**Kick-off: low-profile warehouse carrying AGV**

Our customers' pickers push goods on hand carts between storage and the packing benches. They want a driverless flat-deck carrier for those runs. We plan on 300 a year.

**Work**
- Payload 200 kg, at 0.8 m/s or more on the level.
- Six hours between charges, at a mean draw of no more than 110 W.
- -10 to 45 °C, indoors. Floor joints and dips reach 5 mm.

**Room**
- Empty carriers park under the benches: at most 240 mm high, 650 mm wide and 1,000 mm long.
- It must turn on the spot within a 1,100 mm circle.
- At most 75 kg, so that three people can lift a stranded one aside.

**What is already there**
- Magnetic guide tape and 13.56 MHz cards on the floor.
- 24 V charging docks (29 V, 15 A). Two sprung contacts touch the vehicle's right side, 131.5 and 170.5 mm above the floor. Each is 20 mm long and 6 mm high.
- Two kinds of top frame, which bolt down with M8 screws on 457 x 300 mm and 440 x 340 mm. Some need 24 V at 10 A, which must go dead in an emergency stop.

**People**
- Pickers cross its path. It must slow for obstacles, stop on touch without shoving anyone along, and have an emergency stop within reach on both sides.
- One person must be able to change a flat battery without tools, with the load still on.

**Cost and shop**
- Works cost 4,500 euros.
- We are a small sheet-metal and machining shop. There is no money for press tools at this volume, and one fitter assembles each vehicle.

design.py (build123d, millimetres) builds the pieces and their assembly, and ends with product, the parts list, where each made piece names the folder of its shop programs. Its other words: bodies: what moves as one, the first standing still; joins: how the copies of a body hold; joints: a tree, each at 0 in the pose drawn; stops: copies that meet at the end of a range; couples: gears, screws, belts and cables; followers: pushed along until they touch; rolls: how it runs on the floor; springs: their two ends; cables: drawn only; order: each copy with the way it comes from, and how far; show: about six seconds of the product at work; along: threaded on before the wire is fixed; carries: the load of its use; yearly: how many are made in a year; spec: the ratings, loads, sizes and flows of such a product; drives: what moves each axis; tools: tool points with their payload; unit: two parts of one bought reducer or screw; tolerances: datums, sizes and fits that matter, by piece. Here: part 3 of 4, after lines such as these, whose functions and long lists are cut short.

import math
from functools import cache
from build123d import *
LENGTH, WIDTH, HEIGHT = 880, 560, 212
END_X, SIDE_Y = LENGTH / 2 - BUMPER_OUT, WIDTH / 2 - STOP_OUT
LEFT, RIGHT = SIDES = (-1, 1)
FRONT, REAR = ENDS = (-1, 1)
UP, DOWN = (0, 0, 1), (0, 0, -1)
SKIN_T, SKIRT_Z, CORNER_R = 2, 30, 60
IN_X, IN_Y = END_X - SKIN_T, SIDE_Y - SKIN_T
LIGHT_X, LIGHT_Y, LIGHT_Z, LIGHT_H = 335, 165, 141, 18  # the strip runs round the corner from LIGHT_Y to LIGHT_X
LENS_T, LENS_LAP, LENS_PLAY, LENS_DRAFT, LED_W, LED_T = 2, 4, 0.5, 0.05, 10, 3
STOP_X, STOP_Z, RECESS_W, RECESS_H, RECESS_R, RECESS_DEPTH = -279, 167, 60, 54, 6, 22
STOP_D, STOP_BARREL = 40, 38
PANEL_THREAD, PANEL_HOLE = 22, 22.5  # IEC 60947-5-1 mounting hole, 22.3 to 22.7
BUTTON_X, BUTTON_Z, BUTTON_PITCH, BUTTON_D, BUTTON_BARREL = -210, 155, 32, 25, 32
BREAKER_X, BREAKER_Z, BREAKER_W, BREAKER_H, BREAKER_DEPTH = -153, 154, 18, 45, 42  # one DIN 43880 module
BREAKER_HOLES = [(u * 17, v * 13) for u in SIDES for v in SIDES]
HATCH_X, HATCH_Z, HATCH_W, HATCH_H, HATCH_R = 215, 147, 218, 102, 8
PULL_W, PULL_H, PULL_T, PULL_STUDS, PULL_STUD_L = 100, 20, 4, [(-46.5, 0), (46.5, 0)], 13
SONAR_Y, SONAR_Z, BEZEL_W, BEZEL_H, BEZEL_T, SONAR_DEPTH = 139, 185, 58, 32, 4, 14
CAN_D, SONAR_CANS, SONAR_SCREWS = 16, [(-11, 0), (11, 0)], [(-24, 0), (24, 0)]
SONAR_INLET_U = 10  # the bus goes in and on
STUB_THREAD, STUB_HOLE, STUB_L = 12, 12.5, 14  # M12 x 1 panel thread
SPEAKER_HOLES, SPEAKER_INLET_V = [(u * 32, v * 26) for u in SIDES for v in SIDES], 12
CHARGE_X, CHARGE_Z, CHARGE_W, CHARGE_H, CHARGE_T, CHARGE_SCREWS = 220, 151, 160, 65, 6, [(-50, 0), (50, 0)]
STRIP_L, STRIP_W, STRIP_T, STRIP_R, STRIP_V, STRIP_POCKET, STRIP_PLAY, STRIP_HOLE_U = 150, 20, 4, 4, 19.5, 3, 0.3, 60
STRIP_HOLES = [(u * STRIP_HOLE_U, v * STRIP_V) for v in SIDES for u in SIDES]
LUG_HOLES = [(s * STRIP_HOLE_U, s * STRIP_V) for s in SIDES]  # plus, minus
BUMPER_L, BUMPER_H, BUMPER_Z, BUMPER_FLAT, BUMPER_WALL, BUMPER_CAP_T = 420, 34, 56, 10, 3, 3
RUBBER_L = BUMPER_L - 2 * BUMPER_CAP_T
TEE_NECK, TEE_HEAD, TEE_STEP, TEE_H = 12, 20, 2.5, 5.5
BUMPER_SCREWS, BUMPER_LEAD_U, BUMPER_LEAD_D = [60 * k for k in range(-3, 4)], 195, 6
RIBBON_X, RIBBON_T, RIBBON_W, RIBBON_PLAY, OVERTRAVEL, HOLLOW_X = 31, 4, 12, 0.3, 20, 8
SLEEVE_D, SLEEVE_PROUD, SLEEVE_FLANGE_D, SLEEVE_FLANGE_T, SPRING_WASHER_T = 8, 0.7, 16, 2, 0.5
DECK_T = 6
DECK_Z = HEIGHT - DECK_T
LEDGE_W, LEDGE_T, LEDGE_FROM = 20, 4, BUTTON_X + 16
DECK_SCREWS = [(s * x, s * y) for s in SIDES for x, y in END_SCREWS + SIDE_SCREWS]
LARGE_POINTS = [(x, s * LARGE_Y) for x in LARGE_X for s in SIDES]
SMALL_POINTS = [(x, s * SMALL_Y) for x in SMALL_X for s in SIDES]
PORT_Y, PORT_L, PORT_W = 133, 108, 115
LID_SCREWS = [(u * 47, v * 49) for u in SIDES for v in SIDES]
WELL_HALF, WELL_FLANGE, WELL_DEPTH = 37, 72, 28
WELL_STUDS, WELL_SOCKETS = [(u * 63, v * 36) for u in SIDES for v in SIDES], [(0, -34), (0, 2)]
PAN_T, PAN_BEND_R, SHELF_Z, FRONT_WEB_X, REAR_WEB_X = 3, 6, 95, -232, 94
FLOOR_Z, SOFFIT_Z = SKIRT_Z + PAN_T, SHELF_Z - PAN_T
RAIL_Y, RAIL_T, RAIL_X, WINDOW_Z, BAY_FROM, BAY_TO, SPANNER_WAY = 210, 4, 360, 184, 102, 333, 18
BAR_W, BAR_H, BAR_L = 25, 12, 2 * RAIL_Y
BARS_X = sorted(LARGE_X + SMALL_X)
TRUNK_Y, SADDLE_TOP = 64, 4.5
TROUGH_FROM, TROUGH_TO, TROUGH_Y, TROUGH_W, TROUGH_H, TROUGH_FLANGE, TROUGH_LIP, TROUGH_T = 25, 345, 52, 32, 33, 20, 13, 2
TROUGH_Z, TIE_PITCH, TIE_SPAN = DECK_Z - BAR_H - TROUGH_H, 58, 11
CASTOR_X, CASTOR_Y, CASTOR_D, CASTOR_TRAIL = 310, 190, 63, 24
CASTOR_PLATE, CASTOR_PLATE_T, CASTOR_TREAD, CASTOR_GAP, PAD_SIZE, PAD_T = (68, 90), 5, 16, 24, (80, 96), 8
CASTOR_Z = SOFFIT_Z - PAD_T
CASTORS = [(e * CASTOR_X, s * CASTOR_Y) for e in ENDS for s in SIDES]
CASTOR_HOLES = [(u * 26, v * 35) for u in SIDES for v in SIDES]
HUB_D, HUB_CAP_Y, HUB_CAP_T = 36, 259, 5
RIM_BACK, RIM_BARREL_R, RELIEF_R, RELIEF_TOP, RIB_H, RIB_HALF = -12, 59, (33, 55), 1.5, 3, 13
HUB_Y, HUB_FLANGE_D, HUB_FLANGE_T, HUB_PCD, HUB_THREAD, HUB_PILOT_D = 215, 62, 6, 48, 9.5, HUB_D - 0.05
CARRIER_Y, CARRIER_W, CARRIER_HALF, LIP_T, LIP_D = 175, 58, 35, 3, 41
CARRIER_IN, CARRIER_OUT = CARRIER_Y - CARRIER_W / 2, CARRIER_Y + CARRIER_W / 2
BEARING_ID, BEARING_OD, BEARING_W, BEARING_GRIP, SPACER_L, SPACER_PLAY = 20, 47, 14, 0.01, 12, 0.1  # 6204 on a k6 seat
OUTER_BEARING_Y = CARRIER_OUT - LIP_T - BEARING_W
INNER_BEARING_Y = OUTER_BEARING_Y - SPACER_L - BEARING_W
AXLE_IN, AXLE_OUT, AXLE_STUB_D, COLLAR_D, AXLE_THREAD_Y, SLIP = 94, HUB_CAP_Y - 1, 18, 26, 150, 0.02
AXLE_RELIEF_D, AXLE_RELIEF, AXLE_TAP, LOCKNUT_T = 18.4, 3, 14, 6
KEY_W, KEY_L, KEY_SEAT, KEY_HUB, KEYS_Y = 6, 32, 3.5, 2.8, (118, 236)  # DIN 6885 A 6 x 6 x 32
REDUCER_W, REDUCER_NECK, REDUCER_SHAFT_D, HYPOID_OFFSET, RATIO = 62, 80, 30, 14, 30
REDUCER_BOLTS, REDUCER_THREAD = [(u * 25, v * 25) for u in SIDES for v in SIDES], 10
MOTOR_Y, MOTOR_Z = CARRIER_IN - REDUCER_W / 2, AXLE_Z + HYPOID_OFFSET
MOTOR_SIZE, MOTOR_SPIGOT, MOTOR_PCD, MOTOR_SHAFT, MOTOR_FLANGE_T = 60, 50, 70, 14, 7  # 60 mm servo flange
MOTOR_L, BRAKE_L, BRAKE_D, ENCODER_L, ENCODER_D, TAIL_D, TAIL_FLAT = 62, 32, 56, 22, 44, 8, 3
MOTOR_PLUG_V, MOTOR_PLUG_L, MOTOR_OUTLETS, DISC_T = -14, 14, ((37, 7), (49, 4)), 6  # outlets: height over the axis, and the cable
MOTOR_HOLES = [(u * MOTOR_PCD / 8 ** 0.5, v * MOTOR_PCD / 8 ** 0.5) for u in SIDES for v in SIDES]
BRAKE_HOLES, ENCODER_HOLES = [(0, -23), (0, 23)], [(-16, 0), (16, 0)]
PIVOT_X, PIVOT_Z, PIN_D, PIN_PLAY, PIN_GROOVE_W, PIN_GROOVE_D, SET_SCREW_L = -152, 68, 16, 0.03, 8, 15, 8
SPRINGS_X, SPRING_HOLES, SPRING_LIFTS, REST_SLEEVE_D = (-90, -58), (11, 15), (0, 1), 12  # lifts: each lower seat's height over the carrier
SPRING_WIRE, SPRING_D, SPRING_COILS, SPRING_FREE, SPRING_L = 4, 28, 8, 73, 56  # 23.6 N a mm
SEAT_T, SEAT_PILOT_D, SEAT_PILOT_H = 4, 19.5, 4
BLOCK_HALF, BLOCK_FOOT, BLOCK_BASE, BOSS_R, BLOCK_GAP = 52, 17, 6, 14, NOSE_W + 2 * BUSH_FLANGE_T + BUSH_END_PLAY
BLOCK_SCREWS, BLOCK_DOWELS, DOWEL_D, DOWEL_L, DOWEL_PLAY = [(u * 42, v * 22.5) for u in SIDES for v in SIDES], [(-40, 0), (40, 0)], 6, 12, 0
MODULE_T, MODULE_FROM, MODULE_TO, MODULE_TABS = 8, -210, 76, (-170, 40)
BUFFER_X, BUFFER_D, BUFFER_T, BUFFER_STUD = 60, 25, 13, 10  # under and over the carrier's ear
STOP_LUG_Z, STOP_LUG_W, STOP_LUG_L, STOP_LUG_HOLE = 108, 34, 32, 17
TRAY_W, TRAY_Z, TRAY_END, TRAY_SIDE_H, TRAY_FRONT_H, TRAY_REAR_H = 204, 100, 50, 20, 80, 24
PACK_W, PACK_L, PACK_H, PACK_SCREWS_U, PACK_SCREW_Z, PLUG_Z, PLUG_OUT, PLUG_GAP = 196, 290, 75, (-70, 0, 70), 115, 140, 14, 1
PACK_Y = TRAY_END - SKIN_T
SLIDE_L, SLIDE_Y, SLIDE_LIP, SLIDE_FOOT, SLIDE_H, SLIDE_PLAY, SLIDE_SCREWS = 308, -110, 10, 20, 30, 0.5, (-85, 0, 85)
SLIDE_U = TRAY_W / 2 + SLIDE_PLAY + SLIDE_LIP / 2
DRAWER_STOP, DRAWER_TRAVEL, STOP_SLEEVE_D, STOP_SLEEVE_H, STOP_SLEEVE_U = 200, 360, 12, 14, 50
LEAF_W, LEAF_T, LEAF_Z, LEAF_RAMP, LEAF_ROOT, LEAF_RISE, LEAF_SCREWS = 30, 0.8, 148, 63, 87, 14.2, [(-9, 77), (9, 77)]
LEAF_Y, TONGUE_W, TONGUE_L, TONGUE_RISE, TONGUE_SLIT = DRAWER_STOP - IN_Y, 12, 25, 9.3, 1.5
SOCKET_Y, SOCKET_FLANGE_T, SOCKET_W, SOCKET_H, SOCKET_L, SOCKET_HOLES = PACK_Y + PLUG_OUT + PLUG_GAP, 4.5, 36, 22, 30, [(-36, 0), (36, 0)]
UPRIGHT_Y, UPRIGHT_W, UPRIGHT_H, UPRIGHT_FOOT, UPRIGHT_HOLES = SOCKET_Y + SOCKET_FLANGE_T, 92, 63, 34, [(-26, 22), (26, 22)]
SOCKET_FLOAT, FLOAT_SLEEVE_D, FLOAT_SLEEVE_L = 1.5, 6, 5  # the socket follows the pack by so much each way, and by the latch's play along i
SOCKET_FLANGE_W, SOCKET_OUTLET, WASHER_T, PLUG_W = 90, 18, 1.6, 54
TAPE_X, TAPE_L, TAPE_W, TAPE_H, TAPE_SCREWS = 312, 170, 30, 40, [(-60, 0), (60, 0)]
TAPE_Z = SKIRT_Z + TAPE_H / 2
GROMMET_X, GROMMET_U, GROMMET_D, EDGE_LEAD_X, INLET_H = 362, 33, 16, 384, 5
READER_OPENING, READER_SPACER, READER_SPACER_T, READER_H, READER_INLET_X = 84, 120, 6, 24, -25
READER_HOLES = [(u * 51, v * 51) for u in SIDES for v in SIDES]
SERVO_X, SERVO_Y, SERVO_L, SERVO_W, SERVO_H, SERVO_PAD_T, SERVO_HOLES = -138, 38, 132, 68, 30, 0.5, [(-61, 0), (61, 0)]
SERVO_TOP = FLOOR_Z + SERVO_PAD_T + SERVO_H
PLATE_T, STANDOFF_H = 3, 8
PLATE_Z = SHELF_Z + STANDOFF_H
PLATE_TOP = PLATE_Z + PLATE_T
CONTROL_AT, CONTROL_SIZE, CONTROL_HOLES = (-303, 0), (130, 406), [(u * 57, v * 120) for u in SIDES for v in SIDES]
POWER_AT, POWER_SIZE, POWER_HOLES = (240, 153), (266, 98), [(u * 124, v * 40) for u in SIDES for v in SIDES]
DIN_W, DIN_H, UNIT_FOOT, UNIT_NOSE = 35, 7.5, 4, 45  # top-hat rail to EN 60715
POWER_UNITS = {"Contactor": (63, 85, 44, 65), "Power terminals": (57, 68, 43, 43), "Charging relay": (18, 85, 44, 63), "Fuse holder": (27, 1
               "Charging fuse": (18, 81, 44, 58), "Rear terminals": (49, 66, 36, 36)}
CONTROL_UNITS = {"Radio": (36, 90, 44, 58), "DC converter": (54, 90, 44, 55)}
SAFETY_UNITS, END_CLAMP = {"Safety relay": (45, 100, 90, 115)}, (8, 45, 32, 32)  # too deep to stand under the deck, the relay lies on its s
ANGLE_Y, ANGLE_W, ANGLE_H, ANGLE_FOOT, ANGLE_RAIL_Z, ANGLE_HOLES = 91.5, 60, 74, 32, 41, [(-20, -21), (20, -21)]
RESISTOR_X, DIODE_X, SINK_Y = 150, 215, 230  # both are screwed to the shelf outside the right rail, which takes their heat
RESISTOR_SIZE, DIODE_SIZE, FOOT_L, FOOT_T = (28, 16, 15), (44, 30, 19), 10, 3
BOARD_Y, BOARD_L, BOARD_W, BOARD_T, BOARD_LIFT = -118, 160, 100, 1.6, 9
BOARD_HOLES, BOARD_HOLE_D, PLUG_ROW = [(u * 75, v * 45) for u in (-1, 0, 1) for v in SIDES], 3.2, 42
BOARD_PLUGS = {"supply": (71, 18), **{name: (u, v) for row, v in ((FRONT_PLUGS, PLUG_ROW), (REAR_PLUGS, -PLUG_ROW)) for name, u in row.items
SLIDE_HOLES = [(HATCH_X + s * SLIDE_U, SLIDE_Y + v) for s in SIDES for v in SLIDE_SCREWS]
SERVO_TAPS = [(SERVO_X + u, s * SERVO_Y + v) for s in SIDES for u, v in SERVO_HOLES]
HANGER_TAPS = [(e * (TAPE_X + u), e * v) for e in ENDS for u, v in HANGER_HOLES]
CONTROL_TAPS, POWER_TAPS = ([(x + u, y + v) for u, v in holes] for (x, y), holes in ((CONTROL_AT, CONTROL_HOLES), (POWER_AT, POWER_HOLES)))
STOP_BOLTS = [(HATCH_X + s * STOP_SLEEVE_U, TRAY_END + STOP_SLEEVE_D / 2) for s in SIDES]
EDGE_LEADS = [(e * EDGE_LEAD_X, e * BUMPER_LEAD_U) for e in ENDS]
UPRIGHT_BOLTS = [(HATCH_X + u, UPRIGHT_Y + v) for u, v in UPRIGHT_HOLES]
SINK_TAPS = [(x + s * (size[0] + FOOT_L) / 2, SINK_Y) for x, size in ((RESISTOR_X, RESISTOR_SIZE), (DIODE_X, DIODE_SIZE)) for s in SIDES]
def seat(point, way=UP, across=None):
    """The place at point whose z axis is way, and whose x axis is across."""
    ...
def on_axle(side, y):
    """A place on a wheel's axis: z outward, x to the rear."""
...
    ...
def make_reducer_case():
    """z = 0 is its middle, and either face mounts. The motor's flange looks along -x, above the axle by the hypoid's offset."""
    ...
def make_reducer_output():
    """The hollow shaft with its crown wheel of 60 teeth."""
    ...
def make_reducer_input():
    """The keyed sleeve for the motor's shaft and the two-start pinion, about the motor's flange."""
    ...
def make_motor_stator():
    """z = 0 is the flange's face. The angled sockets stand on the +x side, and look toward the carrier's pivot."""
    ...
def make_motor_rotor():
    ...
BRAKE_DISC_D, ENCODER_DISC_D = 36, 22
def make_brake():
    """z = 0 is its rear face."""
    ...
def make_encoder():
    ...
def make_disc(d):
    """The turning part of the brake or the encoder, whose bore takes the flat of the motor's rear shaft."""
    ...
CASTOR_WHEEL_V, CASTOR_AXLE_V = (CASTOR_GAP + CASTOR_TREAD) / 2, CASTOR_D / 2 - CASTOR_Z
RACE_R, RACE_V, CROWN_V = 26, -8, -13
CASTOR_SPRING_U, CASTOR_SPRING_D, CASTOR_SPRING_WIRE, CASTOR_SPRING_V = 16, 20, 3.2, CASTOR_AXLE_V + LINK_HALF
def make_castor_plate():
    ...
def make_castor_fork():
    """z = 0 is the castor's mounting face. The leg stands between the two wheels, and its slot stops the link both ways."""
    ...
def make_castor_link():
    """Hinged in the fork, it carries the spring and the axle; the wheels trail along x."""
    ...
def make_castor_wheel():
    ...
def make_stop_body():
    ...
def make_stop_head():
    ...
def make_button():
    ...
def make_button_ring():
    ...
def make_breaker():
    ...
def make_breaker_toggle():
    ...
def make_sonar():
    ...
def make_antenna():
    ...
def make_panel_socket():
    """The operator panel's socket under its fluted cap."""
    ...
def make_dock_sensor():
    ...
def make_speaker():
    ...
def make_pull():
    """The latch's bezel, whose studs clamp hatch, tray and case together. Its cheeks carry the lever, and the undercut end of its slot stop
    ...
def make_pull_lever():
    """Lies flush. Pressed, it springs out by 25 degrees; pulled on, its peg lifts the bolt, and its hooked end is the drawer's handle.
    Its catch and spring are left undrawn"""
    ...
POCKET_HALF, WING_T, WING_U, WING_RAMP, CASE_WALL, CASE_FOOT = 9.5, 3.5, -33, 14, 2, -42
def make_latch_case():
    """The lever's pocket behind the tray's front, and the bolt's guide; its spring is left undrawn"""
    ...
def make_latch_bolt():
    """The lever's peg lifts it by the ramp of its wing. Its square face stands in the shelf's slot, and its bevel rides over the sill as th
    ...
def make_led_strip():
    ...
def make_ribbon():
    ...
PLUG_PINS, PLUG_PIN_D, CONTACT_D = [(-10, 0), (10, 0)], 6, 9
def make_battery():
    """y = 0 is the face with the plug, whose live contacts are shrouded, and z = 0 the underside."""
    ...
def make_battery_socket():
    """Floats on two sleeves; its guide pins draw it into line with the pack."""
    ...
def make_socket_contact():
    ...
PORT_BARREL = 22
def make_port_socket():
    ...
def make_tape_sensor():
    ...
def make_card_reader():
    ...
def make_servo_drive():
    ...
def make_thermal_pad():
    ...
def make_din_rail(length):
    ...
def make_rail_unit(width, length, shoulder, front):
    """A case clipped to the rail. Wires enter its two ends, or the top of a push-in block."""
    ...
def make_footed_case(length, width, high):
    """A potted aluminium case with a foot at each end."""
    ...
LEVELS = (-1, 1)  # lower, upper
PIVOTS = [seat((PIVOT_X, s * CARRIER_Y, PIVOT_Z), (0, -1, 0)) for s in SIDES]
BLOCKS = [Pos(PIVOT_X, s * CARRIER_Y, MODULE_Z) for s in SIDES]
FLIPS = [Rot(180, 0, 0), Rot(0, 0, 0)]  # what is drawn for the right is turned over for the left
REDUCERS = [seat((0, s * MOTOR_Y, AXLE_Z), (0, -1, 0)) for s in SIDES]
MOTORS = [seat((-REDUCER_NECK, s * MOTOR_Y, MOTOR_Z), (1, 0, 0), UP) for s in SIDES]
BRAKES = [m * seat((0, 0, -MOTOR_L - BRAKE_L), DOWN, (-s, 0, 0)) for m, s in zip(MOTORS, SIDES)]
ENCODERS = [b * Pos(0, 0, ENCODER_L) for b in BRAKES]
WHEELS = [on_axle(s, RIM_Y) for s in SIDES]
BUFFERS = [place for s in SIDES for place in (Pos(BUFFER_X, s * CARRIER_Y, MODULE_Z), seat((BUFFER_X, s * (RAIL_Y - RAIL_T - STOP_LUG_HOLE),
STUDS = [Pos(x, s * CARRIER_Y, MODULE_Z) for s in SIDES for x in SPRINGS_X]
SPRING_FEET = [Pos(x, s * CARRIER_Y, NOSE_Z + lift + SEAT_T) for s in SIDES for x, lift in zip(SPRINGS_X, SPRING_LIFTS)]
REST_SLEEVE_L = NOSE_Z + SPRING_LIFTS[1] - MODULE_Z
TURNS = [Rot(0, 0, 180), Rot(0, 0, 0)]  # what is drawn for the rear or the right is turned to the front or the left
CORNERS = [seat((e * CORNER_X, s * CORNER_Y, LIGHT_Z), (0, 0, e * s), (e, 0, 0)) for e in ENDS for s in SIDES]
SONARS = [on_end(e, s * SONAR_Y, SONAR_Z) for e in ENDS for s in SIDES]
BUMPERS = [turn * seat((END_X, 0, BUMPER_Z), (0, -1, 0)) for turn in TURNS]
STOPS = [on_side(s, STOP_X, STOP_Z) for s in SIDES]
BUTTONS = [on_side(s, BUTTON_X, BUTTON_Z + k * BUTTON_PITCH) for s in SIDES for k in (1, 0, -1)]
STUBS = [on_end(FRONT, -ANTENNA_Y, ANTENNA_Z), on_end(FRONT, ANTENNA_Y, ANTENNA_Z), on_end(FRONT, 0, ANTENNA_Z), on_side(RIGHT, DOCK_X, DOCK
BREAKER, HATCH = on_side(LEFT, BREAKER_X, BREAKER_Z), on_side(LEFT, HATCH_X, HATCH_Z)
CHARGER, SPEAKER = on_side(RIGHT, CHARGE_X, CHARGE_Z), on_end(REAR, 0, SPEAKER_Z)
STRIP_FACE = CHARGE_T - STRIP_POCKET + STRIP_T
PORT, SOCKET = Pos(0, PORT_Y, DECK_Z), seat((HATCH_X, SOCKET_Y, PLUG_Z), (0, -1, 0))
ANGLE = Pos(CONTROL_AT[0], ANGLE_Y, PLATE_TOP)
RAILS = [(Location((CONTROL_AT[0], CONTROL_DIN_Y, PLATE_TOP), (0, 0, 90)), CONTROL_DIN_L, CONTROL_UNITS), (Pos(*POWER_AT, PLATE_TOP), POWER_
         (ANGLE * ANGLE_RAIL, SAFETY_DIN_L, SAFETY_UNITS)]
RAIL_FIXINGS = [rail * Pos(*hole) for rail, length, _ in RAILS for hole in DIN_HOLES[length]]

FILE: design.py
BOARD = Location((CONTROL_AT[0], BOARD_Y, PLATE_TOP + BOARD_LIFT), (0, 0, 90))
LEAF = seat((HATCH_X + PACK_W / 2, LEAF_Y, LEAF_Z), (1, 0, 0), DOWN)


def each(places, holes=((0, 0),), z=0, way=UP):
    """Every hole of every place, at height z there."""
    return [place * seat((u, v, z), way) for place in places for u, v in holes]


def on_floor(holes, z, way=UP):
    return each([Pos()], holes, z, way)


def side_by_side(rail, units):
    """The places of units between two end clamps, in the middle of their rail."""
    widths = [size[0] for size in (END_CLAMP, *units.values(), END_CLAMP)]
    return [rail * Pos(sum(widths[:k]) + (width - sum(widths)) / 2, 0, 0) for k, width in enumerate(widths)]


LUGS = each([CHARGER], LUG_HOLES, -SLEEVE_PROUD - SLEEVE_FLANGE_T, DOWN)
END_CLAMPS = [side_by_side(rail, units)[k] for rail, _, units in RAILS for k in (0, -1)]
UNITS = {name: (place, size) for rail, _, units in RAILS for place, (name, size) in zip(side_by_side(rail, units)[1:], units.items())}


def din_rail(k):
    place, length, _ = RAILS[k]
    return place * make_din_rail(length)


def rail_unit(name):
    place, size = UNITS[name]
    return place * make_rail_unit(*size)


if __name__ == "__main__":
    rail, cross_bar, castor_pad, housing, stop_cup = make_rail(), make_cross_bar(), make_castor_pad(), make_wheel_housing(), make_stop_cup()
    end_ledge, side_ledge, beam, module_plate, block = make_end_ledge(), make_side_ledge(), make_bumper_beam(), make_module_plate(), make_pivot_block()
    stop_lug, pin, bush, axle, key, locknut = make_stop_lug(), make_pivot_pin(), make_bush(), make_axle(), make_key(), make_locknut()
    inner_spacer, outer_spacer, hub, hub_cap, rim, tyre = make_inner_spacer(), make_outer_spacer(), make_hub(), make_hub_cap(), make_rim(), make_tyre()
    set_screw, buffer, brake_disc, encoder_disc = make_set_screw(), make_buffer(), make_disc(BRAKE_DISC_D), make_disc(ENCODER_DISC_D)
    case, output, pinion, stator, rotor = make_reducer_case(), make_reducer_output(), make_reducer_input(), make_motor_stator(), make_motor_rotor()
    brake, encoder, castor_plate, castor_fork, castor_wheel = make_brake(), make_encoder(), make_castor_plate(), make_castor_fork(), make_castor_wheel()
    guide, tapping_screw, bumper, bumper_rail, bumper_cap = make_battery_guide(), make_tapping_screw(), make_bumper(), make_bumper_rail(), make_bumper_cap()
    ribbon, lens, led_strip, bezel, sonar, antenna = make_ribbon(), make_light_lens(), make_led_strip(), make_sensor_bezel(), make_sonar(), make_antenna()
    stop_body, stop_head, button, button_ring, strip = make_stop_body(), make_stop_head(), make_button(), make_button_ring(), make_charging_strip()
    port_socket, sensor_bracket, tape_sensor, grommet, saddle = make_port_socket(), make_sensor_bracket(), make_tape_sensor(), make_grommet(), make_cable_saddle()
    servo, thermal_pad, castor_link, contact_sleeve = make_servo_drive(), make_thermal_pad(), make_castor_link(), make_contact_sleeve()
    drive_spring, spring_seat, spring_stud = make_drive_spring(), make_spring_seat(), make_spring_stud()
    castor_spring = make_sleeve(CASTOR_SPRING_D - 2 * CASTOR_SPRING_WIRE, CASTOR_SPRING_D, CROWN_V - CASTOR_SPRING_V)
    panel_nut, contact, lead_bush, lug = make_nut(PANEL_THREAD, 26, 4), make_socket_contact(), make_lead_bush(), make_cable_lug()
    bearings = [on_axle(s, y) for s in SIDES for y in (OUTER_BEARING_Y, INNER_BEARING_Y)]
    assembly = Compound(children=[
        make_base_pan(),  # Base pan-1
        *[seat((0, s * (RAIL_Y - RAIL_T / 2) + RAIL_T / 2, 0), (0, -1, 0)) * rail for s in SIDES],  # Rail
        *[Pos(x, 0, DECK_Z) * cross_bar for x in BARS_X],  # Cross bar
        *[Pos(x, y, CASTOR_Z) * castor_pad for x, y in CASTORS],  # Castor pad
        *[turn * beam for turn in TURNS],  # Bumper beam
        *[Pos(0, s * CARRIER_Y, FLOOR_Z + MODULE_T / 2) * flip * module_plate for flip, s in zip(FLIPS, SIDES)],  # Module plate
        *[Pos(BUFFER_X, s * (RAIL_Y - RAIL_T), STOP_LUG_Z) * turn * stop_lug for turn, s in zip(TURNS, SIDES)],  # Stop lug
        *[turn * Pos(0, (IN_Y + RAIL_Y) / 2, 0) * housing for turn in TURNS],  # Wheel housing
        make_front_skin(),  # Front skin-1
        make_rear_skin(),  # Rear skin-1
        *[place * stop_cup for place in STOPS],  # Stop cup
        *[turn * Pos(0, 0, DECK_Z - LEDGE_T) * end_ledge for turn in TURNS],  # End ledge
        *[Pos(0, 0, DECK_Z - LEDGE_T / 2) * flip * Pos(0, 0, -LEDGE_T / 2) * side_ledge for flip in FLIPS],  # Side ledge

        Pos(0, 0, HEIGHT) * make_deck(),  # Deck-1
        *[place * make_sunk_screw(4, 12) for place in on_floor(DECK_SCREWS, HEIGHT)],  # Deck screw

        *[place * make_sunk_screw(8, 20) for place in on_floor(LARGE_POINTS, HEIGHT)],  # Mounting screw
        *[place * make_button_screw(8, 12) for place in on_floor(SMALL_POINTS, DECK_Z)],  # Blanking screw
        PORT * make_port_tray(),  # Port tray-1
        *[place * make_sleeve(0, 4, 15) for place in each([PORT], WELL_STUDS, DECK_T, DOWN)],  # Port stud
        *[place * make_lock_nut(4) for place in each([PORT], WELL_STUDS, -SKIN_T, DOWN)],  # Port nut
        *[place * make_clinch_nut(3) for place in each([PORT], LID_SCREWS, -SKIN_T, DOWN)],  # Lid nut
        *[place * port_socket for place in each([PORT], WELL_SOCKETS, -WELL_DEPTH)],  # Extension socket
        *[place * panel_nut for place in each([PORT], WELL_SOCKETS, -WELL_DEPTH - SKIN_T, DOWN)],  # Socket nut
        PORT * Pos(0, 0, DECK_T) * make_port_lid(),  # Port lid-1
        *[place * make_sunk_screw(3, 10) for place in each([PORT], LID_SCREWS, DECK_T)],  # Lid screw

        *[place * make_sleeve(0, DOWEL_D, DOWEL_L) for place in each(BLOCKS, BLOCK_DOWELS, 1 - MODULE_T)],  # Dowel
        *[place * block for place in PIVOTS],  # Pivot block
        *[place * make_cap_screw(6, 25) for place in each(BLOCKS, BLOCK_SCREWS, BLOCK_FOOT)],  # Module screw, thread lock
        *[place * seat((0, 0, -f * BLOCK_GAP / 2), (0, 0, f)) * bush for place in PIVOTS for f in SIDES],  # Pivot bush
        *[place * pin for place in PIVOTS],  # Pivot pin
        *[Pos(PIVOT_X, s * CARRIER_Y, PIVOT_Z + PIN_GROOVE_D / 2 + SET_SCREW_L) * set_screw for s in SIDES],  # Set screw, thread lock
        on_axle(LEFT, CARRIER_IN) * make_left_carrier(),  # Left carrier-1
        on_axle(RIGHT, CARRIER_IN) * make_right_carrier(),  # Right carrier-1
        *[place * buffer for place in BUFFERS],  # Buffer
        *[place * spring_stud for place in STUDS],  # Spring stud, thread lock
        *[place * make_sleeve(8.4, REST_SLEEVE_D, REST_SLEEVE_L) for place in STUDS[1::2]],  # Rest sleeve
        *[place * spring_seat for place in each(SPRING_FEET, z=-SEAT_T) + each(SPRING_FEET, z=SPRING_L + SEAT_T, way=DOWN)],  # Spring seat
        *[place * drive_spring for place in SPRING_FEET],  # Drive spring
        *[place * make_lock_nut(8) for place in each(SPRING_FEET, z=SPRING_L + SEAT_T)],  # Preload nut

        *[place * make_sleeve(29.2, BEARING_OD, BEARING_W) for place in bearings],  # Bearing outer ring
        *[place * make_sleeve(BEARING_ID, 28.6, BEARING_W) for place in bearings],  # Bearing inner ring
        *[on_axle(s, INNER_BEARING_Y - SPACER_L) * outer_spacer for s in SIDES],  # Outer spacer
        *[on_axle(s, OUTER_BEARING_Y - SPACER_L) * inner_spacer for s in SIDES],  # Inner spacer
        *[on_axle(s, 0) * axle for s in SIDES],  # Axle
        *[on_axle(s, INNER_BEARING_Y - LOCKNUT_T) * locknut for s in SIDES],  # Axle locknut
        *[on_axle(s, y) * seat((d / 2 - KEY_SEAT, 0, 0), (1, 0, 0), UP) * key for s in SIDES for y, d in zip(KEYS_Y, (AXLE_STUB_D, BEARING_ID))],  # Key
        *[place * case for place in REDUCERS],  # Reducer case
        *[place * output for place in REDUCERS],  # Reducer output
        *[place * pinion for place in MOTORS],  # Reducer input
        *[place * make_cap_screw(5, 70) for place in each([on_axle(s, CARRIER_IN) for s in SIDES], REDUCER_BOLTS, -REDUCER_W, DOWN)],  # Reducer screw, thread lock
        *[place * stator for place in MOTORS],  # Motor stator
        *[place * rotor for place in MOTORS],  # Motor rotor
        *[place * make_cap_screw(5, 14) for place in each(MOTORS, MOTOR_HOLES, -MOTOR_FLANGE_T, DOWN)],  # Motor screw, thread lock
        *[place * brake for place in BRAKES],  # Brake
        *[place * Pos(0, 0, -MOTOR_L - BRAKE_L / 2) * brake_disc for place in MOTORS],  # Brake disc
        *[place * make_cap_screw(3, 20) for place in each(BRAKES, BRAKE_HOLES, 16 - BRAKE_L)],  # Brake screw
        *[place * encoder for place in ENCODERS],  # Encoder
        *[place * Pos(0, 0, -MOTOR_L - BRAKE_L - ENCODER_L / 2) * encoder_disc for place in MOTORS],  # Encoder disc
        *[place * make_cap_screw(3, 20) for place in each(ENCODERS, ENCODER_HOLES, 16 - ENCODER_L)],  # Encoder screw
        *[place * hub for place in WHEELS],  # Hub
        *[place * rim for place in WHEELS],  # Rim
        *[place * tyre for place in WHEELS],  # Tyre
        *[place * make_cap_screw(5, 14) for place in each(WHEELS, HUB_HOLES, RIM_BACK - HUB_FLANGE_T, DOWN)],  # Rim screw, thread lock
        *[on_axle(s, HUB_CAP_Y) * hub_cap for s in SIDES],  # Hub cap
        *[on_axle(s, HUB_CAP_Y + HUB_CAP_T) * make_sunk_screw(5, 16) for s in SIDES],  # Hub screw, thread lock

        *[place * castor_plate for place in on_floor(CASTORS, CASTOR_Z)],  # Castor plate
        *[place * castor_fork for place in on_floor(CASTORS, CASTOR_Z)],  # Castor fork
        *[place * castor_link for place in on_floor(CASTORS, CASTOR_Z)],  # Castor link
        *[place * Pos(CASTOR_SPRING_U, 0, CASTOR_SPRING_V) * castor_spring for place in on_floor(CASTORS, CASTOR_Z)],  # Castor spring
        *[seat((x + CASTOR_TRAIL, y + s * CASTOR_WHEEL_V, CASTOR_D / 2), (0, 1, 0)) * castor_wheel for x, y in CASTORS for s in SIDES],  # Castor wheel
        *[place * make_cap_screw(6, 12) for place in each(on_floor(CASTORS, CASTOR_Z), CASTOR_HOLES, -CASTOR_PLATE_T, DOWN)],  # Castor screw, thread lock

        Pos(HATCH_X, 0, TRAY_Z) * make_battery_tray(),  # Battery tray-1
        HATCH * make_hatch(),  # Hatch-1
        HATCH * make_pull(),  # Pull-1
        HATCH * make_pull_lever(),  # Pull lever-1
        HATCH * make_latch_case(),  # Latch case-1
        HATCH * make_latch_bolt(),  # Latch bolt-1
        *[place * make_lock_nut(4) for place in each([HATCH], PULL_STUDS, -2 * SKIN_T - CASE_WALL, DOWN)],  # Pull nut
        Pos(HATCH_X, PACK_Y, TRAY_Z + SKIN_T) * make_battery(),  # Battery-1
        *[seat((HATCH_X + u, TRAY_END, PACK_SCREW_Z), (0, 1, 0)) * make_button_screw(5, 10) for u in PACK_SCREWS_U],  # Battery screw
        *[seat((HATCH_X + s * SLIDE_U, SLIDE_Y, SHELF_Z), UP, (-s, 0, 0)) * guide for s in SIDES],  # Battery guide
        *[place * tapping_screw for place in on_floor(SLIDE_HOLES, SOFFIT_Z, DOWN)],  # Guide screw
        LEAF * make_detent_leaf(),  # Detent leaf-1
        *[place * make_button_screw(3, 6) for place in each([LEAF], LEAF_SCREWS, LEAF_T)],  # Leaf screw, thread lock
        *[place * make_sleeve(6.2, STOP_SLEEVE_D, STOP_SLEEVE_H) for place in on_floor(STOP_BOLTS, SHELF_Z)],  # Stop sleeve
        *[place * make_cap_screw(6, 25) for place in on_floor(STOP_BOLTS, SHELF_Z + STOP_SLEEVE_H)],  # Sleeve screw
        *[place * make_lock_nut(6) for place in on_floor(STOP_BOLTS, SOFFIT_Z, DOWN)],  # Sleeve nut
        Pos(HATCH_X, UPRIGHT_Y, SHELF_Z) * make_socket_bracket(),  # Socket bracket-1
        *[place * make_button_screw(4, 12) for place in on_floor(UPRIGHT_BOLTS, SHELF_Z + PAN_T)],  # Bracket screw
        *[place * make_lock_nut(4) for place in on_floor(UPRIGHT_BOLTS, SOFFIT_Z, DOWN)],  # Bracket nut
        SOCKET * make_battery_socket(),  # Battery socket-1
        *[place * contact for place in each([SOCKET], PLUG_PINS, -2)],  # Socket contact
        *[place * make_sleeve(4.3, FLOAT_SLEEVE_D, FLOAT_SLEEVE_L) for place in each([SOCKET], SOCKET_HOLES, -SOCKET_FLANGE_T)],  # Float sleeve
        *[place * make_sleeve(4.3, 12, WASHER_T) for place in each([SOCKET], SOCKET_HOLES, FLOAT_SLEEVE_L - SOCKET_FLANGE_T)],  # Socket washer
        *[place * make_button_screw(4, 16) for place in each([SOCKET], SOCKET_HOLES, FLOAT_SLEEVE_L - SOCKET_FLANGE_T + WASHER_T)],  # Socket screw
        *[place * make_lock_nut(4) for place in each([SOCKET], SOCKET_HOLES, -SOCKET_FLANGE_T - PAN_T, DOWN)],  # Flange nut

        *[place * bumper_rail for place in BUMPERS],  # Bumper rail
        *[place * seat((TEE_H, 0, u), (1, 0, 0)) * make_sunk_screw(3, 10) for place in BUMPERS for u in BUMPER_SCREWS],  # Bumper screw
        *[place * seat((-SKIN_T, 0, u), (-1, 0, 0)) * make_clinch_nut(3) for place in BUMPERS for u in BUMPER_SCREWS],  # Bumper nut
        *[place * lead_bush for place in [b * seat((-SKIN_T, 0, -BUMPER_LEAD_U), (1, 0, 0)) for b in BUMPERS] + on_floor(EDGE_LEADS, SOFFIT_Z)],  # Lead bush
        *[place * bumper for place in BUMPERS],  # Bumper
        *[place * Pos(RIBBON_X, 0, 0) * ribbon for place in BUMPERS],  # Switching ribbon
        *[place * Pos(0, 0, s * (RUBBER_L + BUMPER_CAP_T) / 2) * bumper_cap for place in BUMPERS for s in SIDES],  # Bumper cap
        *[place * Rot(0, 0, 45) * lens for place in CORNERS],  # Light lens
        *[place * led_strip for place in CORNERS],  # LED strip
        *[place * bezel for place in SONARS],  # Sensor bezel
        *[place * sonar for place in SONARS],  # Ultrasonic sensor
        *[place * make_sunk_screw(3, 12) for place in each(SONARS, SONAR_SCREWS, BEZEL_T)],  # Bezel screw
        *[place * antenna for place in STUBS[:2]],  # Antenna
        STUBS[2] * make_panel_socket(),  # Operator socket-1
        STUBS[3] * make_dock_sensor(),  # Docking sensor-1
        *[place * make_nut(STUB_THREAD, 18, 6) for place in each(STUBS, z=-SKIN_T, way=DOWN)],  # Stub nut
        *[place * stop_body for place in each(STOPS, z=-RECESS_DEPTH)],  # Emergency stop switch
        *[place * stop_head for place in each(STOPS, z=-RECESS_DEPTH)],  # Emergency stop button
        *[place * panel_nut for place in each(STOPS, z=-RECESS_DEPTH - SKIN_T, way=DOWN)],  # Stop nut
        *[place * button for place in BUTTONS],  # Push button
        *[place * button_ring for place in BUTTONS[0::3]],  # Green ring
        *[place * button_ring for place in BUTTONS[1::3]],  # Red ring
        *[place * button_ring for place in BUTTONS[2::3]],  # Yellow ring
        *[place * panel_nut for place in each(BUTTONS, z=-SKIN_T, way=DOWN)],  # Button nut
        BREAKER * make_breaker(),  # Main breaker-1
        BREAKER * make_breaker_toggle(),  # Breaker toggle-1
        *[place * make_sleeve(0, 3, 8) for place in each([BREAKER], BREAKER_HOLES, 0, DOWN)],  # Breaker stud
        *[place * make_nut(3, *NUT[3]) for place in each([BREAKER], BREAKER_HOLES, -SKIN_T - 2, DOWN)],  # Breaker nut
        SPEAKER * make_speaker(),  # Speaker-1
        *[place * make_button_screw(4, 8) for place in each([SPEAKER], SPEAKER_HOLES, -SKIN_T, DOWN)],  # Speaker screw
        CHARGER * make_charging_insulator(),  # Charging insulator-1
        *[place * make_sunk_screw(4, 12) for place in each([CHARGER], CHARGE_SCREWS, CHARGE_T)],  # Insulator screw
        *[place * make_clinch_nut(4) for place in each([CHARGER], CHARGE_SCREWS, -SKIN_T, DOWN)],  # Insulator nut
        *[CHARGER * Pos(0, v * STRIP_V, STRIP_FACE) * strip for v in SIDES],  # Charging strip
        *[place * make_sunk_screw(4, 20) for place in each([CHARGER], STRIP_HOLES, STRIP_FACE)],  # Strip screw
        *[place * make_lock_nut(4) for place in each([CHARGER], [(-s * STRIP_HOLE_U, s * STRIP_V) for s in SIDES], 0, DOWN)],  # Strip nut
        *[place * lug for place in LUGS],  # Cable lug
        *[place * contact_sleeve for place in each(LUGS, way=DOWN)],  # Contact sleeve
        *[place * make_sleeve(8.4, SLEEVE_FLANGE_D, SPRING_WASHER_T) for place in each([CHARGER], LUG_HOLES, 0, DOWN)],  # Sleeve washer
        *[place * Pos(0, 0, RING_T) * make_sleeve(4.3, 9, SPRING_WASHER_T) for place in LUGS],  # Lug washer
        *[place * Pos(0, 0, RING_T + SPRING_WASHER_T) * make_lock_nut(4) for place in LUGS],  # Lug nut

        *[turn * Pos(TAPE_X, 0, SOFFIT_Z) * sensor_bracket for turn in TURNS],  # Sensor bracket
        *[place * make_button_screw(3, 8) for place in on_floor(HANGER_TAPS, SOFFIT_Z - PLATE_T, DOWN)],  # Hanger screw, thread lock
        *[turn * Pos(TAPE_X, 0, TAPE_Z) * tape_sensor for turn in TURNS],  # Magnetic tape sensor
        *[turn * seat((TAPE_X - PLATE_T, u, TAPE_Z + v), (-1, 0, 0)) * make_button_screw(4, 8) for turn in TURNS for u, v in TAPE_SCREWS],  # Sensor screw
        *[turn * Pos(GROMMET_X, GROMMET_U, SOFFIT_Z) * grommet for turn in TURNS],  # Grommet
        *[Pos(x, TRUNK_Y, DECK_Z - BAR_H) * saddle for x in BARS_X[:2]],  # Cable saddle
        Pos(0, 0, TROUGH_Z) * make_cable_trough(),  # Cable trough-1
        *[seat((x, TRUNK_Y, DECK_Z - BAR_H - TROUGH_T), DOWN) * make_clinch_nut(4) for x in BARS_X[2:]],  # Trough nut
        *[Pos(x, TRUNK_Y, DECK_Z) * make_sunk_screw(4, 16) for x in BARS_X],  # Saddle screw
        Pos(0, 0, FLOOR_Z) * make_reader_spacer(),  # Reader spacer-1
        Pos(0, 0, FLOOR_Z + READER_SPACER_T) * make_card_reader(),  # Card reader-1
        *[place * make_button_screw(3, 12) for place in on_floor(READER_HOLES, FLOOR_Z + READER_SPACER_T + 3)],  # Reader screw
        *[Pos(SERVO_X, s * SERVO_Y, FLOOR_Z) * thermal_pad for s in SIDES],  # Thermal pad
        *[Pos(SERVO_X, s * SERVO_Y, FLOOR_Z + SERVO_PAD_T) * servo for s in SIDES],  # Servo drive
        *[place * make_button_screw(3, 8) for place in on_floor(SERVO_TAPS, FLOOR_Z + SERVO_PAD_T + 3)],  # Servo screw, thread lock
        *[place * make_standoff(3, STANDOFF_H, 5, 6.5) for place in on_floor(CONTROL_TAPS + POWER_TAPS, SHELF_Z)],  # Plate standoff
        Pos(*CONTROL_AT, PLATE_Z) * make_control_plate(),  # Control plate-1
        Pos(*POWER_AT, PLATE_Z) * make_power_plate(),  # Power plate-1
        *[place * make_button_screw(3, 8) for place in on_floor(CONTROL_TAPS + POWER_TAPS, PLATE_TOP)],  # Plate screw
        ANGLE * make_relay_bracket(),  # Relay bracket-1
        *[place * make_button_screw(4, 10) for place in each([ANGLE], ANGLE_HOLES, PLATE_T)],  # Angle screw, thread lock
        *[place * make_clinch_nut(4) for place in each([ANGLE], ANGLE_HOLES, -PLATE_T, DOWN)],  # Angle nut
        din_rail(0),  # DIN rail-1
        din_rail(1),  # Long DIN rail-1
        din_rail(2),  # Short DIN rail-1
        *[place * make_button_screw(4, 6) for place in each(RAIL_FIXINGS, z=1)],  # Rail screw, thread lock
        *[place * make_clinch_nut(4) for place in each(RAIL_FIXINGS, z=-PLATE_T, way=DOWN)],  # Rail nut
        *[place * make_rail_unit(*END_CLAMP) for place in END_CLAMPS],  # End clamp
        rail_unit("Power terminals"),  # Power terminals-1
        rail_unit("Contactor"),  # Contactor-1
        rail_unit("Charging relay"),  # Charging relay-1
        rail_unit("Charging fuse"),  # Charging fuse-1
        rail_unit("Fuse holder"),  # Fuse holder-1
        rail_unit("Rear terminals"),  # Rear terminals-1
        rail_unit("Safety relay"),  # Safety relay-1
        rail_unit("Radio"),  # Radio-1
        rail_unit("DC converter"),  # DC converter-1
        Pos(RESISTOR_X, SINK_Y, SHELF_Z) * make_footed_case(*RESISTOR_SIZE),  # Precharge resistor-1
        Pos(DIODE_X, SINK_Y, SHELF_Z) * make_footed_case(*DIODE_SIZE),  # Charging diode-1
        *[place * make_button_screw(3, 8) for place in on_floor(SINK_TAPS, SHELF_Z + FOOT_T)],  # Case screw, thread lock
        *[place * make_sleeve(3, BOARD_POST_D, PLATE_T + BOARD_LIFT) for place in each([BOARD], BOARD_HOLES, -PLATE_T - BOARD_LIFT)],  # Board standoff
        BOARD * make_controller_board(),  # Controller board-1
        *[place * make_button_screw(3, 6) for place in each([BOARD], BOARD_HOLES, BOARD_T)],  # Board screw
    ])


# Cables
# The keyed plugs and ferrules at their ends, and the ties that bundle them, are left undrawn
#
# Rail       Source                                       Volts  Amps            Feeds
# battery    pack > socket > 40 A fuse > 32 A breaker     24     22, 62 for 3 s  power terminals: contactor, converter
# drive      power terminals > contactor's first pole     24     2 x 10, 2 x 30  both servo drives, kept charged through 47 ohms while it is open
# outlet     power terminals > contactor's second pole    24     10              extension socket, dead at every stop
# control    power terminals > isolated converter         24     1.9 of 2.5      controller board, and through it sensors, lights, radio, relays and the drives' logic
# brake      safety relay's contact, or the release line  24     0.6             both brakes
# logic      the board's converter and regulator          5, 3.3 0.2             controller and transceivers
# charge     strips > diode > relay > 20 A fuse           29     15              the pack's side of the breaker; the pack can't feed the strips
# dock       strips > 1 A tap ahead of the diode          29     0.05            the charging relay's coil, through a contact on the board that is closed at rest
#
# Part                     Driver or input                          Cable
# motors and Hall sensors  servo drives, 12 A and 35 A peak         motor, 3 x 1.5 mm2; Hall, 5 cores
# encoders                 servo drives, 5 V                        encoder
# brakes                   the board's low-side switches            brake
# servo drives             the board's CAN bus and 24 V for logic   drive bus; drive supply, 2 x 2.5 mm2 for 105 C
# stop buttons, bumpers    safety relay                             stop, edge; the rear edge through the safety trunk
# safety relay's outputs   contactor, and both drives' torque off   safety trunk; torque off, 2 channels
# its feedback loop        the contactor's mirror contact           safety trunk; no reset with a welded contactor
# pack's gauge and sensors the board's CAN bus                      pack, through the trunk
# tape sensors             the board's CAN bus                      tape; the rear one through the trunk
# sonars, reader, speaker  the board's sensor RS-485 bus            sonar, reader, speaker; the rear ones through the trunk
# sonars' four contacts    drives' full-speed input, and the board  in series through the sonar cables and the trunk, then the drive bus
# the board's permit       the safety relay's enable input          safety; open at rest
# battery socket's pilot   in series with that permit               safety trunk; drops the contactor before the drawer's poles part
# push buttons, docking    the board's 24 V inputs                  buttons, dock; green resets and starts, red stops, yellow frees the brakes
# LED strips               the board's data output                  lights; the rear ones through the trunk
# radio, operator socket   the board's host RS-485 bus              radio, panel, antenna
#
# Full speed needs 24 V through all four sonars' contacts. Anything within 0.8 m, a dead sonar or a broken core leaves the drives at 0.15 m/s,
# from which the laden vehicle stops in 16 mm. The board reads that line, holds it against the sonars' ranges, has each contact opened in turn
# at every halt, and drops its permit if the line stays live.
# Each vehicle is built with that line's core left out of the board's plug to the drives. It goes in only for runs kept clear of people.
# Among people, turns on the spot run the wheels at 0.075 m/s.
# The dock itself closes the charging relay, so it wakes a flat or sleeping pack. The board only opens that relay: off the dock, and when the
# pack is full. Left standing, or at 5% of charge, it sends the pack to sleep over CAN; switching the breaker off and on wakes it too.
# To push the vehicle clear, hold a yellow button; with a dead pack or board, 24 V on the operator socket's fifth pole frees the brakes.

BEND_DIAMETERS, FLEX_BEND = 3.4, 45
RED, DARK, GREY, YELLOW, VIOLET, AMBER = "#c0281e plastic", "black rubber", "grey plastic", "yellow plastic", "#6a3fa0 plastic", "#e07820 plastic"
CONTACTOR_X, TERMINALS_X, RELAY_X, FUSE_X, CHARGE_FUSE_X, SIGNALS_X = (UNITS[name][0].position.X for name in POWER_UNITS)
RADIO_Y, CONVERTER_Y = (UNITS[name][0].position.Y for name in CONTROL_UNITS)
TERMINALS_TOP, SIGNALS_TOP, RADIO_TOP = (PLATE_TOP + DIN_H + UNITS[name][1][2] for name in ("Power terminals", "Rear terminals", "Radio"))
INNER, OUTER = SIDES
POLE_Z, COIL_Z, OVER_LIP_Z = 135, 151, 180  # where wires enter the modular units, and the trough
LANES = {"feed": (56.5, 4), "return": (61, 4), "trunk": (66.8, 7), "safety": (73, 5), "converter": (78.2, 5)}  # side by side on the trough's floor: y and diameter
STUB_X, SONAR_BACK, LED_FACE = STUB_L - END_X, IN_X - SONAR_DEPTH, IN_X - LENS_T - LED_T
CABLES = []


def lead(d, colour, *corners, body="frame", bend=None):
    """A cable along straight runs, with every corner rounded. Where its first end rides on a rocker, the first run and bend hang free."""
    points = [Vector(p) for p in corners]
    ways = [(b - a).normalized() for a, b in zip(points, points[1:])]
    through = [(points[0], ways[0])]
    for corner, before, after in zip(points[1:], ways, ways[1:]):
        reach = (bend or BEND_DIAMETERS * d) * math.tan(math.radians(before.get_angle(after)) / 2)
        through += [(corner - before * reach, before), (corner + after * reach, after)]
    through.append((points[-1], ways[-1]))
    through = through[:1] + [stop for stop, following in zip(through[1:], through[2:]) if (following[0] - stop[0]).length > 1 < (stop[0] - points[0]).length] + through[-1:]
    CABLES.append({"d": d, "finish": colour, "through": [[body if k < 2 else "frame", [round(v, 2) for v in p], [round(v, 4) for v in way]] for k, (p, way) in enumerate(through)]})


def rising(x, y, foot, top):
    return (x, y, foot), (x, y, top)

def from_board(name, top):
    u, v = BOARD_PLUGS[name]
    return rising(CONTROL_AT[0] - v, BOARD_Y + u, PLATE_TOP + BOARD_LIFT + BOARD_T, top)


def from_unit(name, end, x, z=POLE_Z, out=16):
    """Out of the inner or the outer end of a unit on the power rail."""
    y = POWER_AT[1] + end * UNITS[name][1][1] / 2
    return (x, y, z), (x, y + end * out, z)


def from_control(name, end, y, z=POLE_Z, out=16):
    """Out of the front or the rear end of a unit on the control plate."""
    x = CONTROL_AT[0] + end * UNITS[name][1][1] / 2
    return (x, y, z), (x + end * out, y, z)


def along_trough(lane, x, to_x):
    """Over the trough's lip at x, down onto its floor and forward."""
    y, d = LANES[lane]
    z = TROUGH_Z + TROUGH_T + d / 2
    return (x, y, OVER_LIP_Z), (x - 30, y, OVER_LIP_Z), (x - 70, y, z), (to_x, y, z)


def to_port(d, colour, k, *run, up=0):
    """On to extension socket k, in a loop that lets the deck be raised and the plug be pulled; up lays one core of a pair on the other."""
    (out, _, z), (u, v), back, low, far = run[-1], WELL_SOCKETS[k], 42 + 6 * k, 142 + up, -10 + 8 * k
    lead(d, colour, *run, (out, far, z), (back, far, z), (back, PORT_Y + v, low), *rising(u + up, PORT_Y + v, DECK_Z - WELL_DEPTH - PORT_BARREL, low)[::-1])


# Power: limp cores of 6 mm2 at the socket, which leave it free to float, and 4 mm2 elsewhere
tail_y = SOCKET_Y + SOCKET_OUTLET
minus_tail, plus_tail = ((HATCH_X + u + s * CONTACT_D / 2, tail_y, PLUG_Z) for (u, _), s in zip(PLUG_PINS, SIDES))
lead(5, RED, plus_tail, (FUSE_X, tail_y, PLUG_Z), from_unit("Fuse holder", INNER, FUSE_X, PLUG_Z)[0])
lead(5, DARK, minus_tail, (165, tail_y, PLUG_Z), (165, 108, 178), *rising(TERMINALS_X - 12, 128, TERMINALS_TOP, 178)[::-1])
breaker_y = BREAKER_DEPTH - IN_Y
lead(4, RED, *from_unit("Fuse holder", OUTER, FUSE_X - 6, 146), (237, 222, 170), (237, 170, OVER_LIP_Z), *along_trough("feed", 237, BREAKER_X),
     (BREAKER_X, -190, BREAKER_Z + 22), (BREAKER_X, breaker_y, BREAKER_Z + 22))
lead(4, RED, *rising(TERMINALS_X + 12, 128, TERMINALS_TOP, OVER_LIP_Z), *along_trough("return", TERMINALS_X + 12, -163), (-163, -130, 170),
     (BREAKER_X, -195, BREAKER_Z - 22), (BREAKER_X, breaker_y, BREAKER_Z - 22))
for k, colour in enumerate((RED, RED, DARK)):  # power terminals to contactor: drives, outlet, minus
    x, (face, back) = TERMINALS_X - 22 + 10 * k, from_unit("Contactor", OUTER, CONTACTOR_X + 20 - 18 * k, out=18 + 6 * k)
    lead(4, colour, *rising(x, 178, TERMINALS_TOP, 174), (x, back[1], 174), back, face)
resistor_top, diode_top = SHELF_Z + RESISTOR_SIZE[2], SHELF_Z + DIODE_SIZE[2]
lead(3, RED, *from_unit("Power terminals", OUTER, TERMINALS_X - 22, 123, 20), *rising(RESISTOR_X + 10, SINK_Y, resistor_top, 123)[::-1])  # precharge
lead(3, RED, *rising(RESISTOR_X - 10, SINK_Y, resistor_top, 123), (104, 215, 123), (104, 96, 119), (CONTACTOR_X + 20, 96, 119), from_unit("Contactor", INNER, CONTACTOR_X + 20, 123)[0])
for x, y, side, leaves in ((CONTACTOR_X + 3, 63, LEFT, 15), (CONTACTOR_X - 12, 73, RIGHT, -40)):  # drive supply, tied under the trough, apart from the signals
    lead(7, DARK, from_unit("Contactor", INNER, x, 140)[0], (x, y, 140), (105, y, TROUGH_Z - 3.5), (leaves, y, TROUGH_Z - 3.5), *rising(-93, side * 45, SERVO_TOP, 150)[::-1])
lead(5, DARK, *rising(TERMINALS_X, 128, TERMINALS_TOP, OVER_LIP_Z), *along_trough("converter", TERMINALS_X, -240), *from_control("DC converter", REAR, CONVERTER_Y, out=20)[::-1])
lead(4, DARK, *from_control("DC converter", FRONT, CONVERTER_Y), (-364, CONVERTER_Y, 179), (-345, 100, 179), (-321, 20, 179), *from_board("supply", 179)[::-1])
lead(4, VIOLET, *rising(HATCH_X, 86, PLUG_Z - SOCKET_H / 2, 110), (SIGNALS_X - 18, 86, 110), *from_unit("Rear terminals", INNER, SIGNALS_X - 18, 122, 8)[::-1])  # the pack's bus and pilot loop
# Charging
plus, minus = ((place * Pos(RING_U, 0, RING_L)).position for place in LUGS)
lead(4, RED, plus, (plus.X, SINK_Y + 7, plus.Z), *rising(DIODE_X + 14, SINK_Y + 7, diode_top, plus.Z)[::-1])
lead(4, DARK, minus, (minus.X, 237, minus.Z), (TERMINALS_X + 10, 237, 174), *rising(TERMINALS_X + 10, 178, TERMINALS_TOP, 174)[::-1])
lead(4, RED, *rising(DIODE_X - 14, SINK_Y - 7, diode_top, POLE_Z), *from_unit("Charging relay", OUTER, RELAY_X, out=14)[::-1])
lead(4, RED, *from_unit("Charging relay", INNER, RELAY_X, 128, 19), *from_unit("Charging fuse", INNER, CHARGE_FUSE_X, 128, 21)[::-1])
lead(4, RED, *from_unit("Charging fuse", OUTER, CHARGE_FUSE_X + 4, out=29), *from_unit("Fuse holder", OUTER, FUSE_X - 3)[::-1])
lead(3, GREY, *rising(DIODE_X + 14, SINK_Y - 5, diode_top, COIL_Z), *from_unit("Charging relay", OUTER, RELAY_X - 3, COIL_Z, 12)[::-1])  # the relay's coil: feed,
lead(3, GREY, *from_unit("Charging relay", INNER, RELAY_X, COIL_Z - 4), *from_unit("Rear terminals", INNER, SIGNALS_X - 18, 140, 26)[::-1])  # line to the board,
lead(3, DARK, *rising(SIGNALS_X - 18, 182, SIGNALS_TOP, 168), *rising(TERMINALS_X + 20, 182, TERMINALS_TOP, 168)[::-1])  # and return
lead(3, YELLOW, *from_unit("Contactor", INNER, CONTACTOR_X + 27, COIL_Z + 3, 13), (235, 96, 158), (260, 89, 155),
     *from_unit("Rear terminals", INNER, SIGNALS_X - 10, 145, 31)[::-1])  # coil and mirror contact
# Extension sockets: the supply in two cores of 1.5 mm2, and the signals
for colour, up in ((DARK, 0), (RED, 3)):
    to_port(3, colour, 0, *from_unit("Contactor", INNER, CONTACTOR_X - 22, 128 + up, 22), (88, 88, 128 + up), up=up)
to_port(4, GREY, 1, *rising(SIGNALS_X - 20, 135, SIGNALS_TOP, 187), (SIGNALS_X - 20, 76, 187), (105, 76, 187), (78, 106, 180), (78, 106, 128))

# Drives: these leads leave the motor close to the carrier's pivot, where it moves 6 mm at most, and hang in wide loops
socket_x, brake_x = MOTOR_PLUG_V - MOTOR_PLUG_L - REDUCER_NECK, -REDUCER_NECK - MOTOR_L - BRAKE_L / 2
encoder_x, BUS_X = brake_x - (BRAKE_L + ENCODER_L) / 2, SERVO_X + 7
for hand, side, run in (("left", LEFT, []), ("right", RIGHT, [(-222, 0, 158), (-222, -110, 164)])):
    rocker, y = f"{hand} rocker", side * MOTOR_Y
    for (high, d), colour, x in zip(MOTOR_OUTLETS, (AMBER, GREY), (-170, -182)):  # motor and Hall sensors
        lead(d, colour, (socket_x, y, MOTOR_Z + high), (x, y, MOTOR_Z + high), *rising(x, side * 20, SERVO_TOP, MOTOR_Z + high)[::-1], body=rocker, bend=FLEX_BEND)
    lead(4, GREY, (encoder_x, y - side * ENCODER_D / 2, MOTOR_Z), (encoder_x, side * 38, MOTOR_Z), *rising(-141, side * 38, SERVO_TOP, MOTOR_Z)[::-1], body=rocker, bend=FLEX_BEND / 2)
    lead(3, DARK, (brake_x, y - side * BRAKE_D / 2, MOTOR_Z), *rising(brake_x, side * 58, MOTOR_Z, 158), *run, *from_board(f"{hand} brake", 164)[::-1], body=rocker, bend=FLEX_BEND / 2)
lead(4, VIOLET, *from_board("drives", 140), (-225, -48, 122), *rising(BUS_X, -48, SERVO_TOP, 122)[::-1])
lead(4, YELLOW, *from_control("Safety relay", REAR, 20, 132), (-215, 48, 128), *rising(BUS_X, 48, SERVO_TOP, 122)[::-1])  # torque off
for x, colour in ((BUS_X, VIOLET), (BUS_X - 14, YELLOW)):  # both go on from drive to drive
    lead(4, colour, *rising(x, -20, SERVO_TOP, 84), *rising(x, 20, SERVO_TOP, 84)[::-1])
lead(4, GREY, *from_board("reader", 146), (-215, 0, 146), (-120, 0, 130), *rising(READER_INLET_X, 0, FLOOR_Z + READER_SPACER_T + READER_H, 130)[::-1])

# Trunks to the rear terminals
lead(5, YELLOW, *rising(SIGNALS_X - 8, 128, SIGNALS_TOP, OVER_LIP_Z), *along_trough("safety", SIGNALS_X - 8, -243), *from_control("Safety relay", REAR, 20, 147, 22)[::-1])
lead(7, GREY, *rising(SIGNALS_X + 4, 128, SIGNALS_TOP, OVER_LIP_Z), *along_trough("trunk", SIGNALS_X + 4, -170), (-215, LANES["trunk"][0], 178),
     (CONTROL_AT[0] + PLUG_ROW, LANES["trunk"][0], 178), *from_board("trunk", 178)[::-1])

# Stops and buttons
stop_y = SIDE_Y - RECESS_DEPTH - STOP_BARREL
STOP_RUNS = [[(-290, -120, 190), (-370, -20, 190), *from_control("Safety relay", FRONT, 4, 160)[::-1]],
             [(-270, 180, STOP_Z), (-270, 120, 190), (-370, 60, 190), *from_control("Safety relay", FRONT, 20, 160)[::-1]]]
for side, run in zip(SIDES, STOP_RUNS):
    lead(4, YELLOW, (STOP_X, side * stop_y, STOP_Z), (STOP_X, side * 203, STOP_Z), *run)
    for v in LEVELS:
        y, back = side * (SIDE_Y - BUTTON_BARREL), side * (SIDE_Y - BUTTON_BARREL - 13)
        near, far = BUTTON_Z + v * 5, BUTTON_Z + v * BUTTON_PITCH
        lead(3, GREY, (BUTTON_X + 5, y, near), (BUTTON_X + 5, back, near), (BUTTON_X + 5, back, far), (BUTTON_X + 5, y, far))
button_y = SIDE_Y - BUTTON_BARREL
lead(4, GREY, *from_board("left buttons", BUTTON_Z), (BUTTON_X - 4, -185, BUTTON_Z), (BUTTON_X - 4, -button_y, BUTTON_Z))
lead(4, GREY, *from_board("right buttons", BUTTON_Z), (BUTTON_X - 4, -55, 152), (BUTTON_X - 4, 180, BUTTON_Z), (BUTTON_X - 4, button_y, BUTTON_Z))
lead(4, YELLOW, *from_board("safety", 147), (-371, -40, 147), *from_control("Safety relay", FRONT, 4, 147, 18)[::-1])

# Both ends: bumper, tape sensor, sonars and lights
EDGE_RUNS = [[(-EDGE_LEAD_X, -BUMPER_LEAD_U, 132), *from_control("Safety relay", FRONT, 4, 132, 25)[::-1]],
             [(EDGE_LEAD_X, BUMPER_LEAD_U, 132), (EDGE_LEAD_X, 95, 132), *from_unit("Rear terminals", INNER, SIGNALS_X + 16, 132, 25)[::-1]]]
TAPE_RUNS = [[(-GROMMET_X, -GROMMET_U, 136), (-GROMMET_X, -100, 136), *from_board("tape", 136)[::-1]],
             [(GROMMET_X, GROMMET_U, 122), (GROMMET_X, 85, 122), *from_unit("Rear terminals", INNER, SIGNALS_X, 122, 35)[::-1]]]
for end, edge_run, tape_run in zip(ENDS, EDGE_RUNS, TAPE_RUNS):
    lead(4, YELLOW, (end * (END_X + RIBBON_X), end * BUMPER_LEAD_U, BUMPER_Z), (end * EDGE_LEAD_X, end * BUMPER_LEAD_U, BUMPER_Z), *edge_run)
    lead(4, VIOLET, (end * (TAPE_X + TAPE_W), end * GROMMET_U, TAPE_Z), (end * GROMMET_X, end * GROMMET_U, TAPE_Z), *tape_run)
    half = [(end * SONAR_BACK, SONAR_Y - SONAR_INLET_U, SONAR_Z), (end * 366, SONAR_Y - SONAR_INLET_U, SONAR_Z), (end * 366, 95, 197)]
    lead(3, GREY, *half, *[(x, -y, z) for x, y, z in half[::-1]])
    half = [(end * (LED_FACE + 1), y, z) for y, z in ((LIGHT_Y, LIGHT_Z), (120, LIGHT_Z), (80, 120))]
    lead(3, DARK, *half, *[(x, -y, z) for x, y, z in half[::-1]])
sonar_y = SONAR_Y + SONAR_INLET_U
lead(3, GREY, *from_board("sonar", SONAR_Z), (-368, -sonar_y, SONAR_Z), (-SONAR_BACK, -sonar_y, SONAR_Z))
lead(3, GREY, *rising(SIGNALS_X + 12, 178, SIGNALS_TOP, SONAR_Z), (360, sonar_y, SONAR_Z), (SONAR_BACK, sonar_y, SONAR_Z))
lead(3, DARK, *from_board("lights", LIGHT_Z), (-375, -LIGHT_Y - 10, LIGHT_Z), (-LED_FACE, -LIGHT_Y - 10, LIGHT_Z))
lead(3, DARK, *rising(SIGNALS_X + 18, 128, SIGNALS_TOP, 164), (374, 128, 164), (374, LIGHT_Y + 10, LIGHT_Z), (LED_FACE, LIGHT_Y + 10, LIGHT_Z))
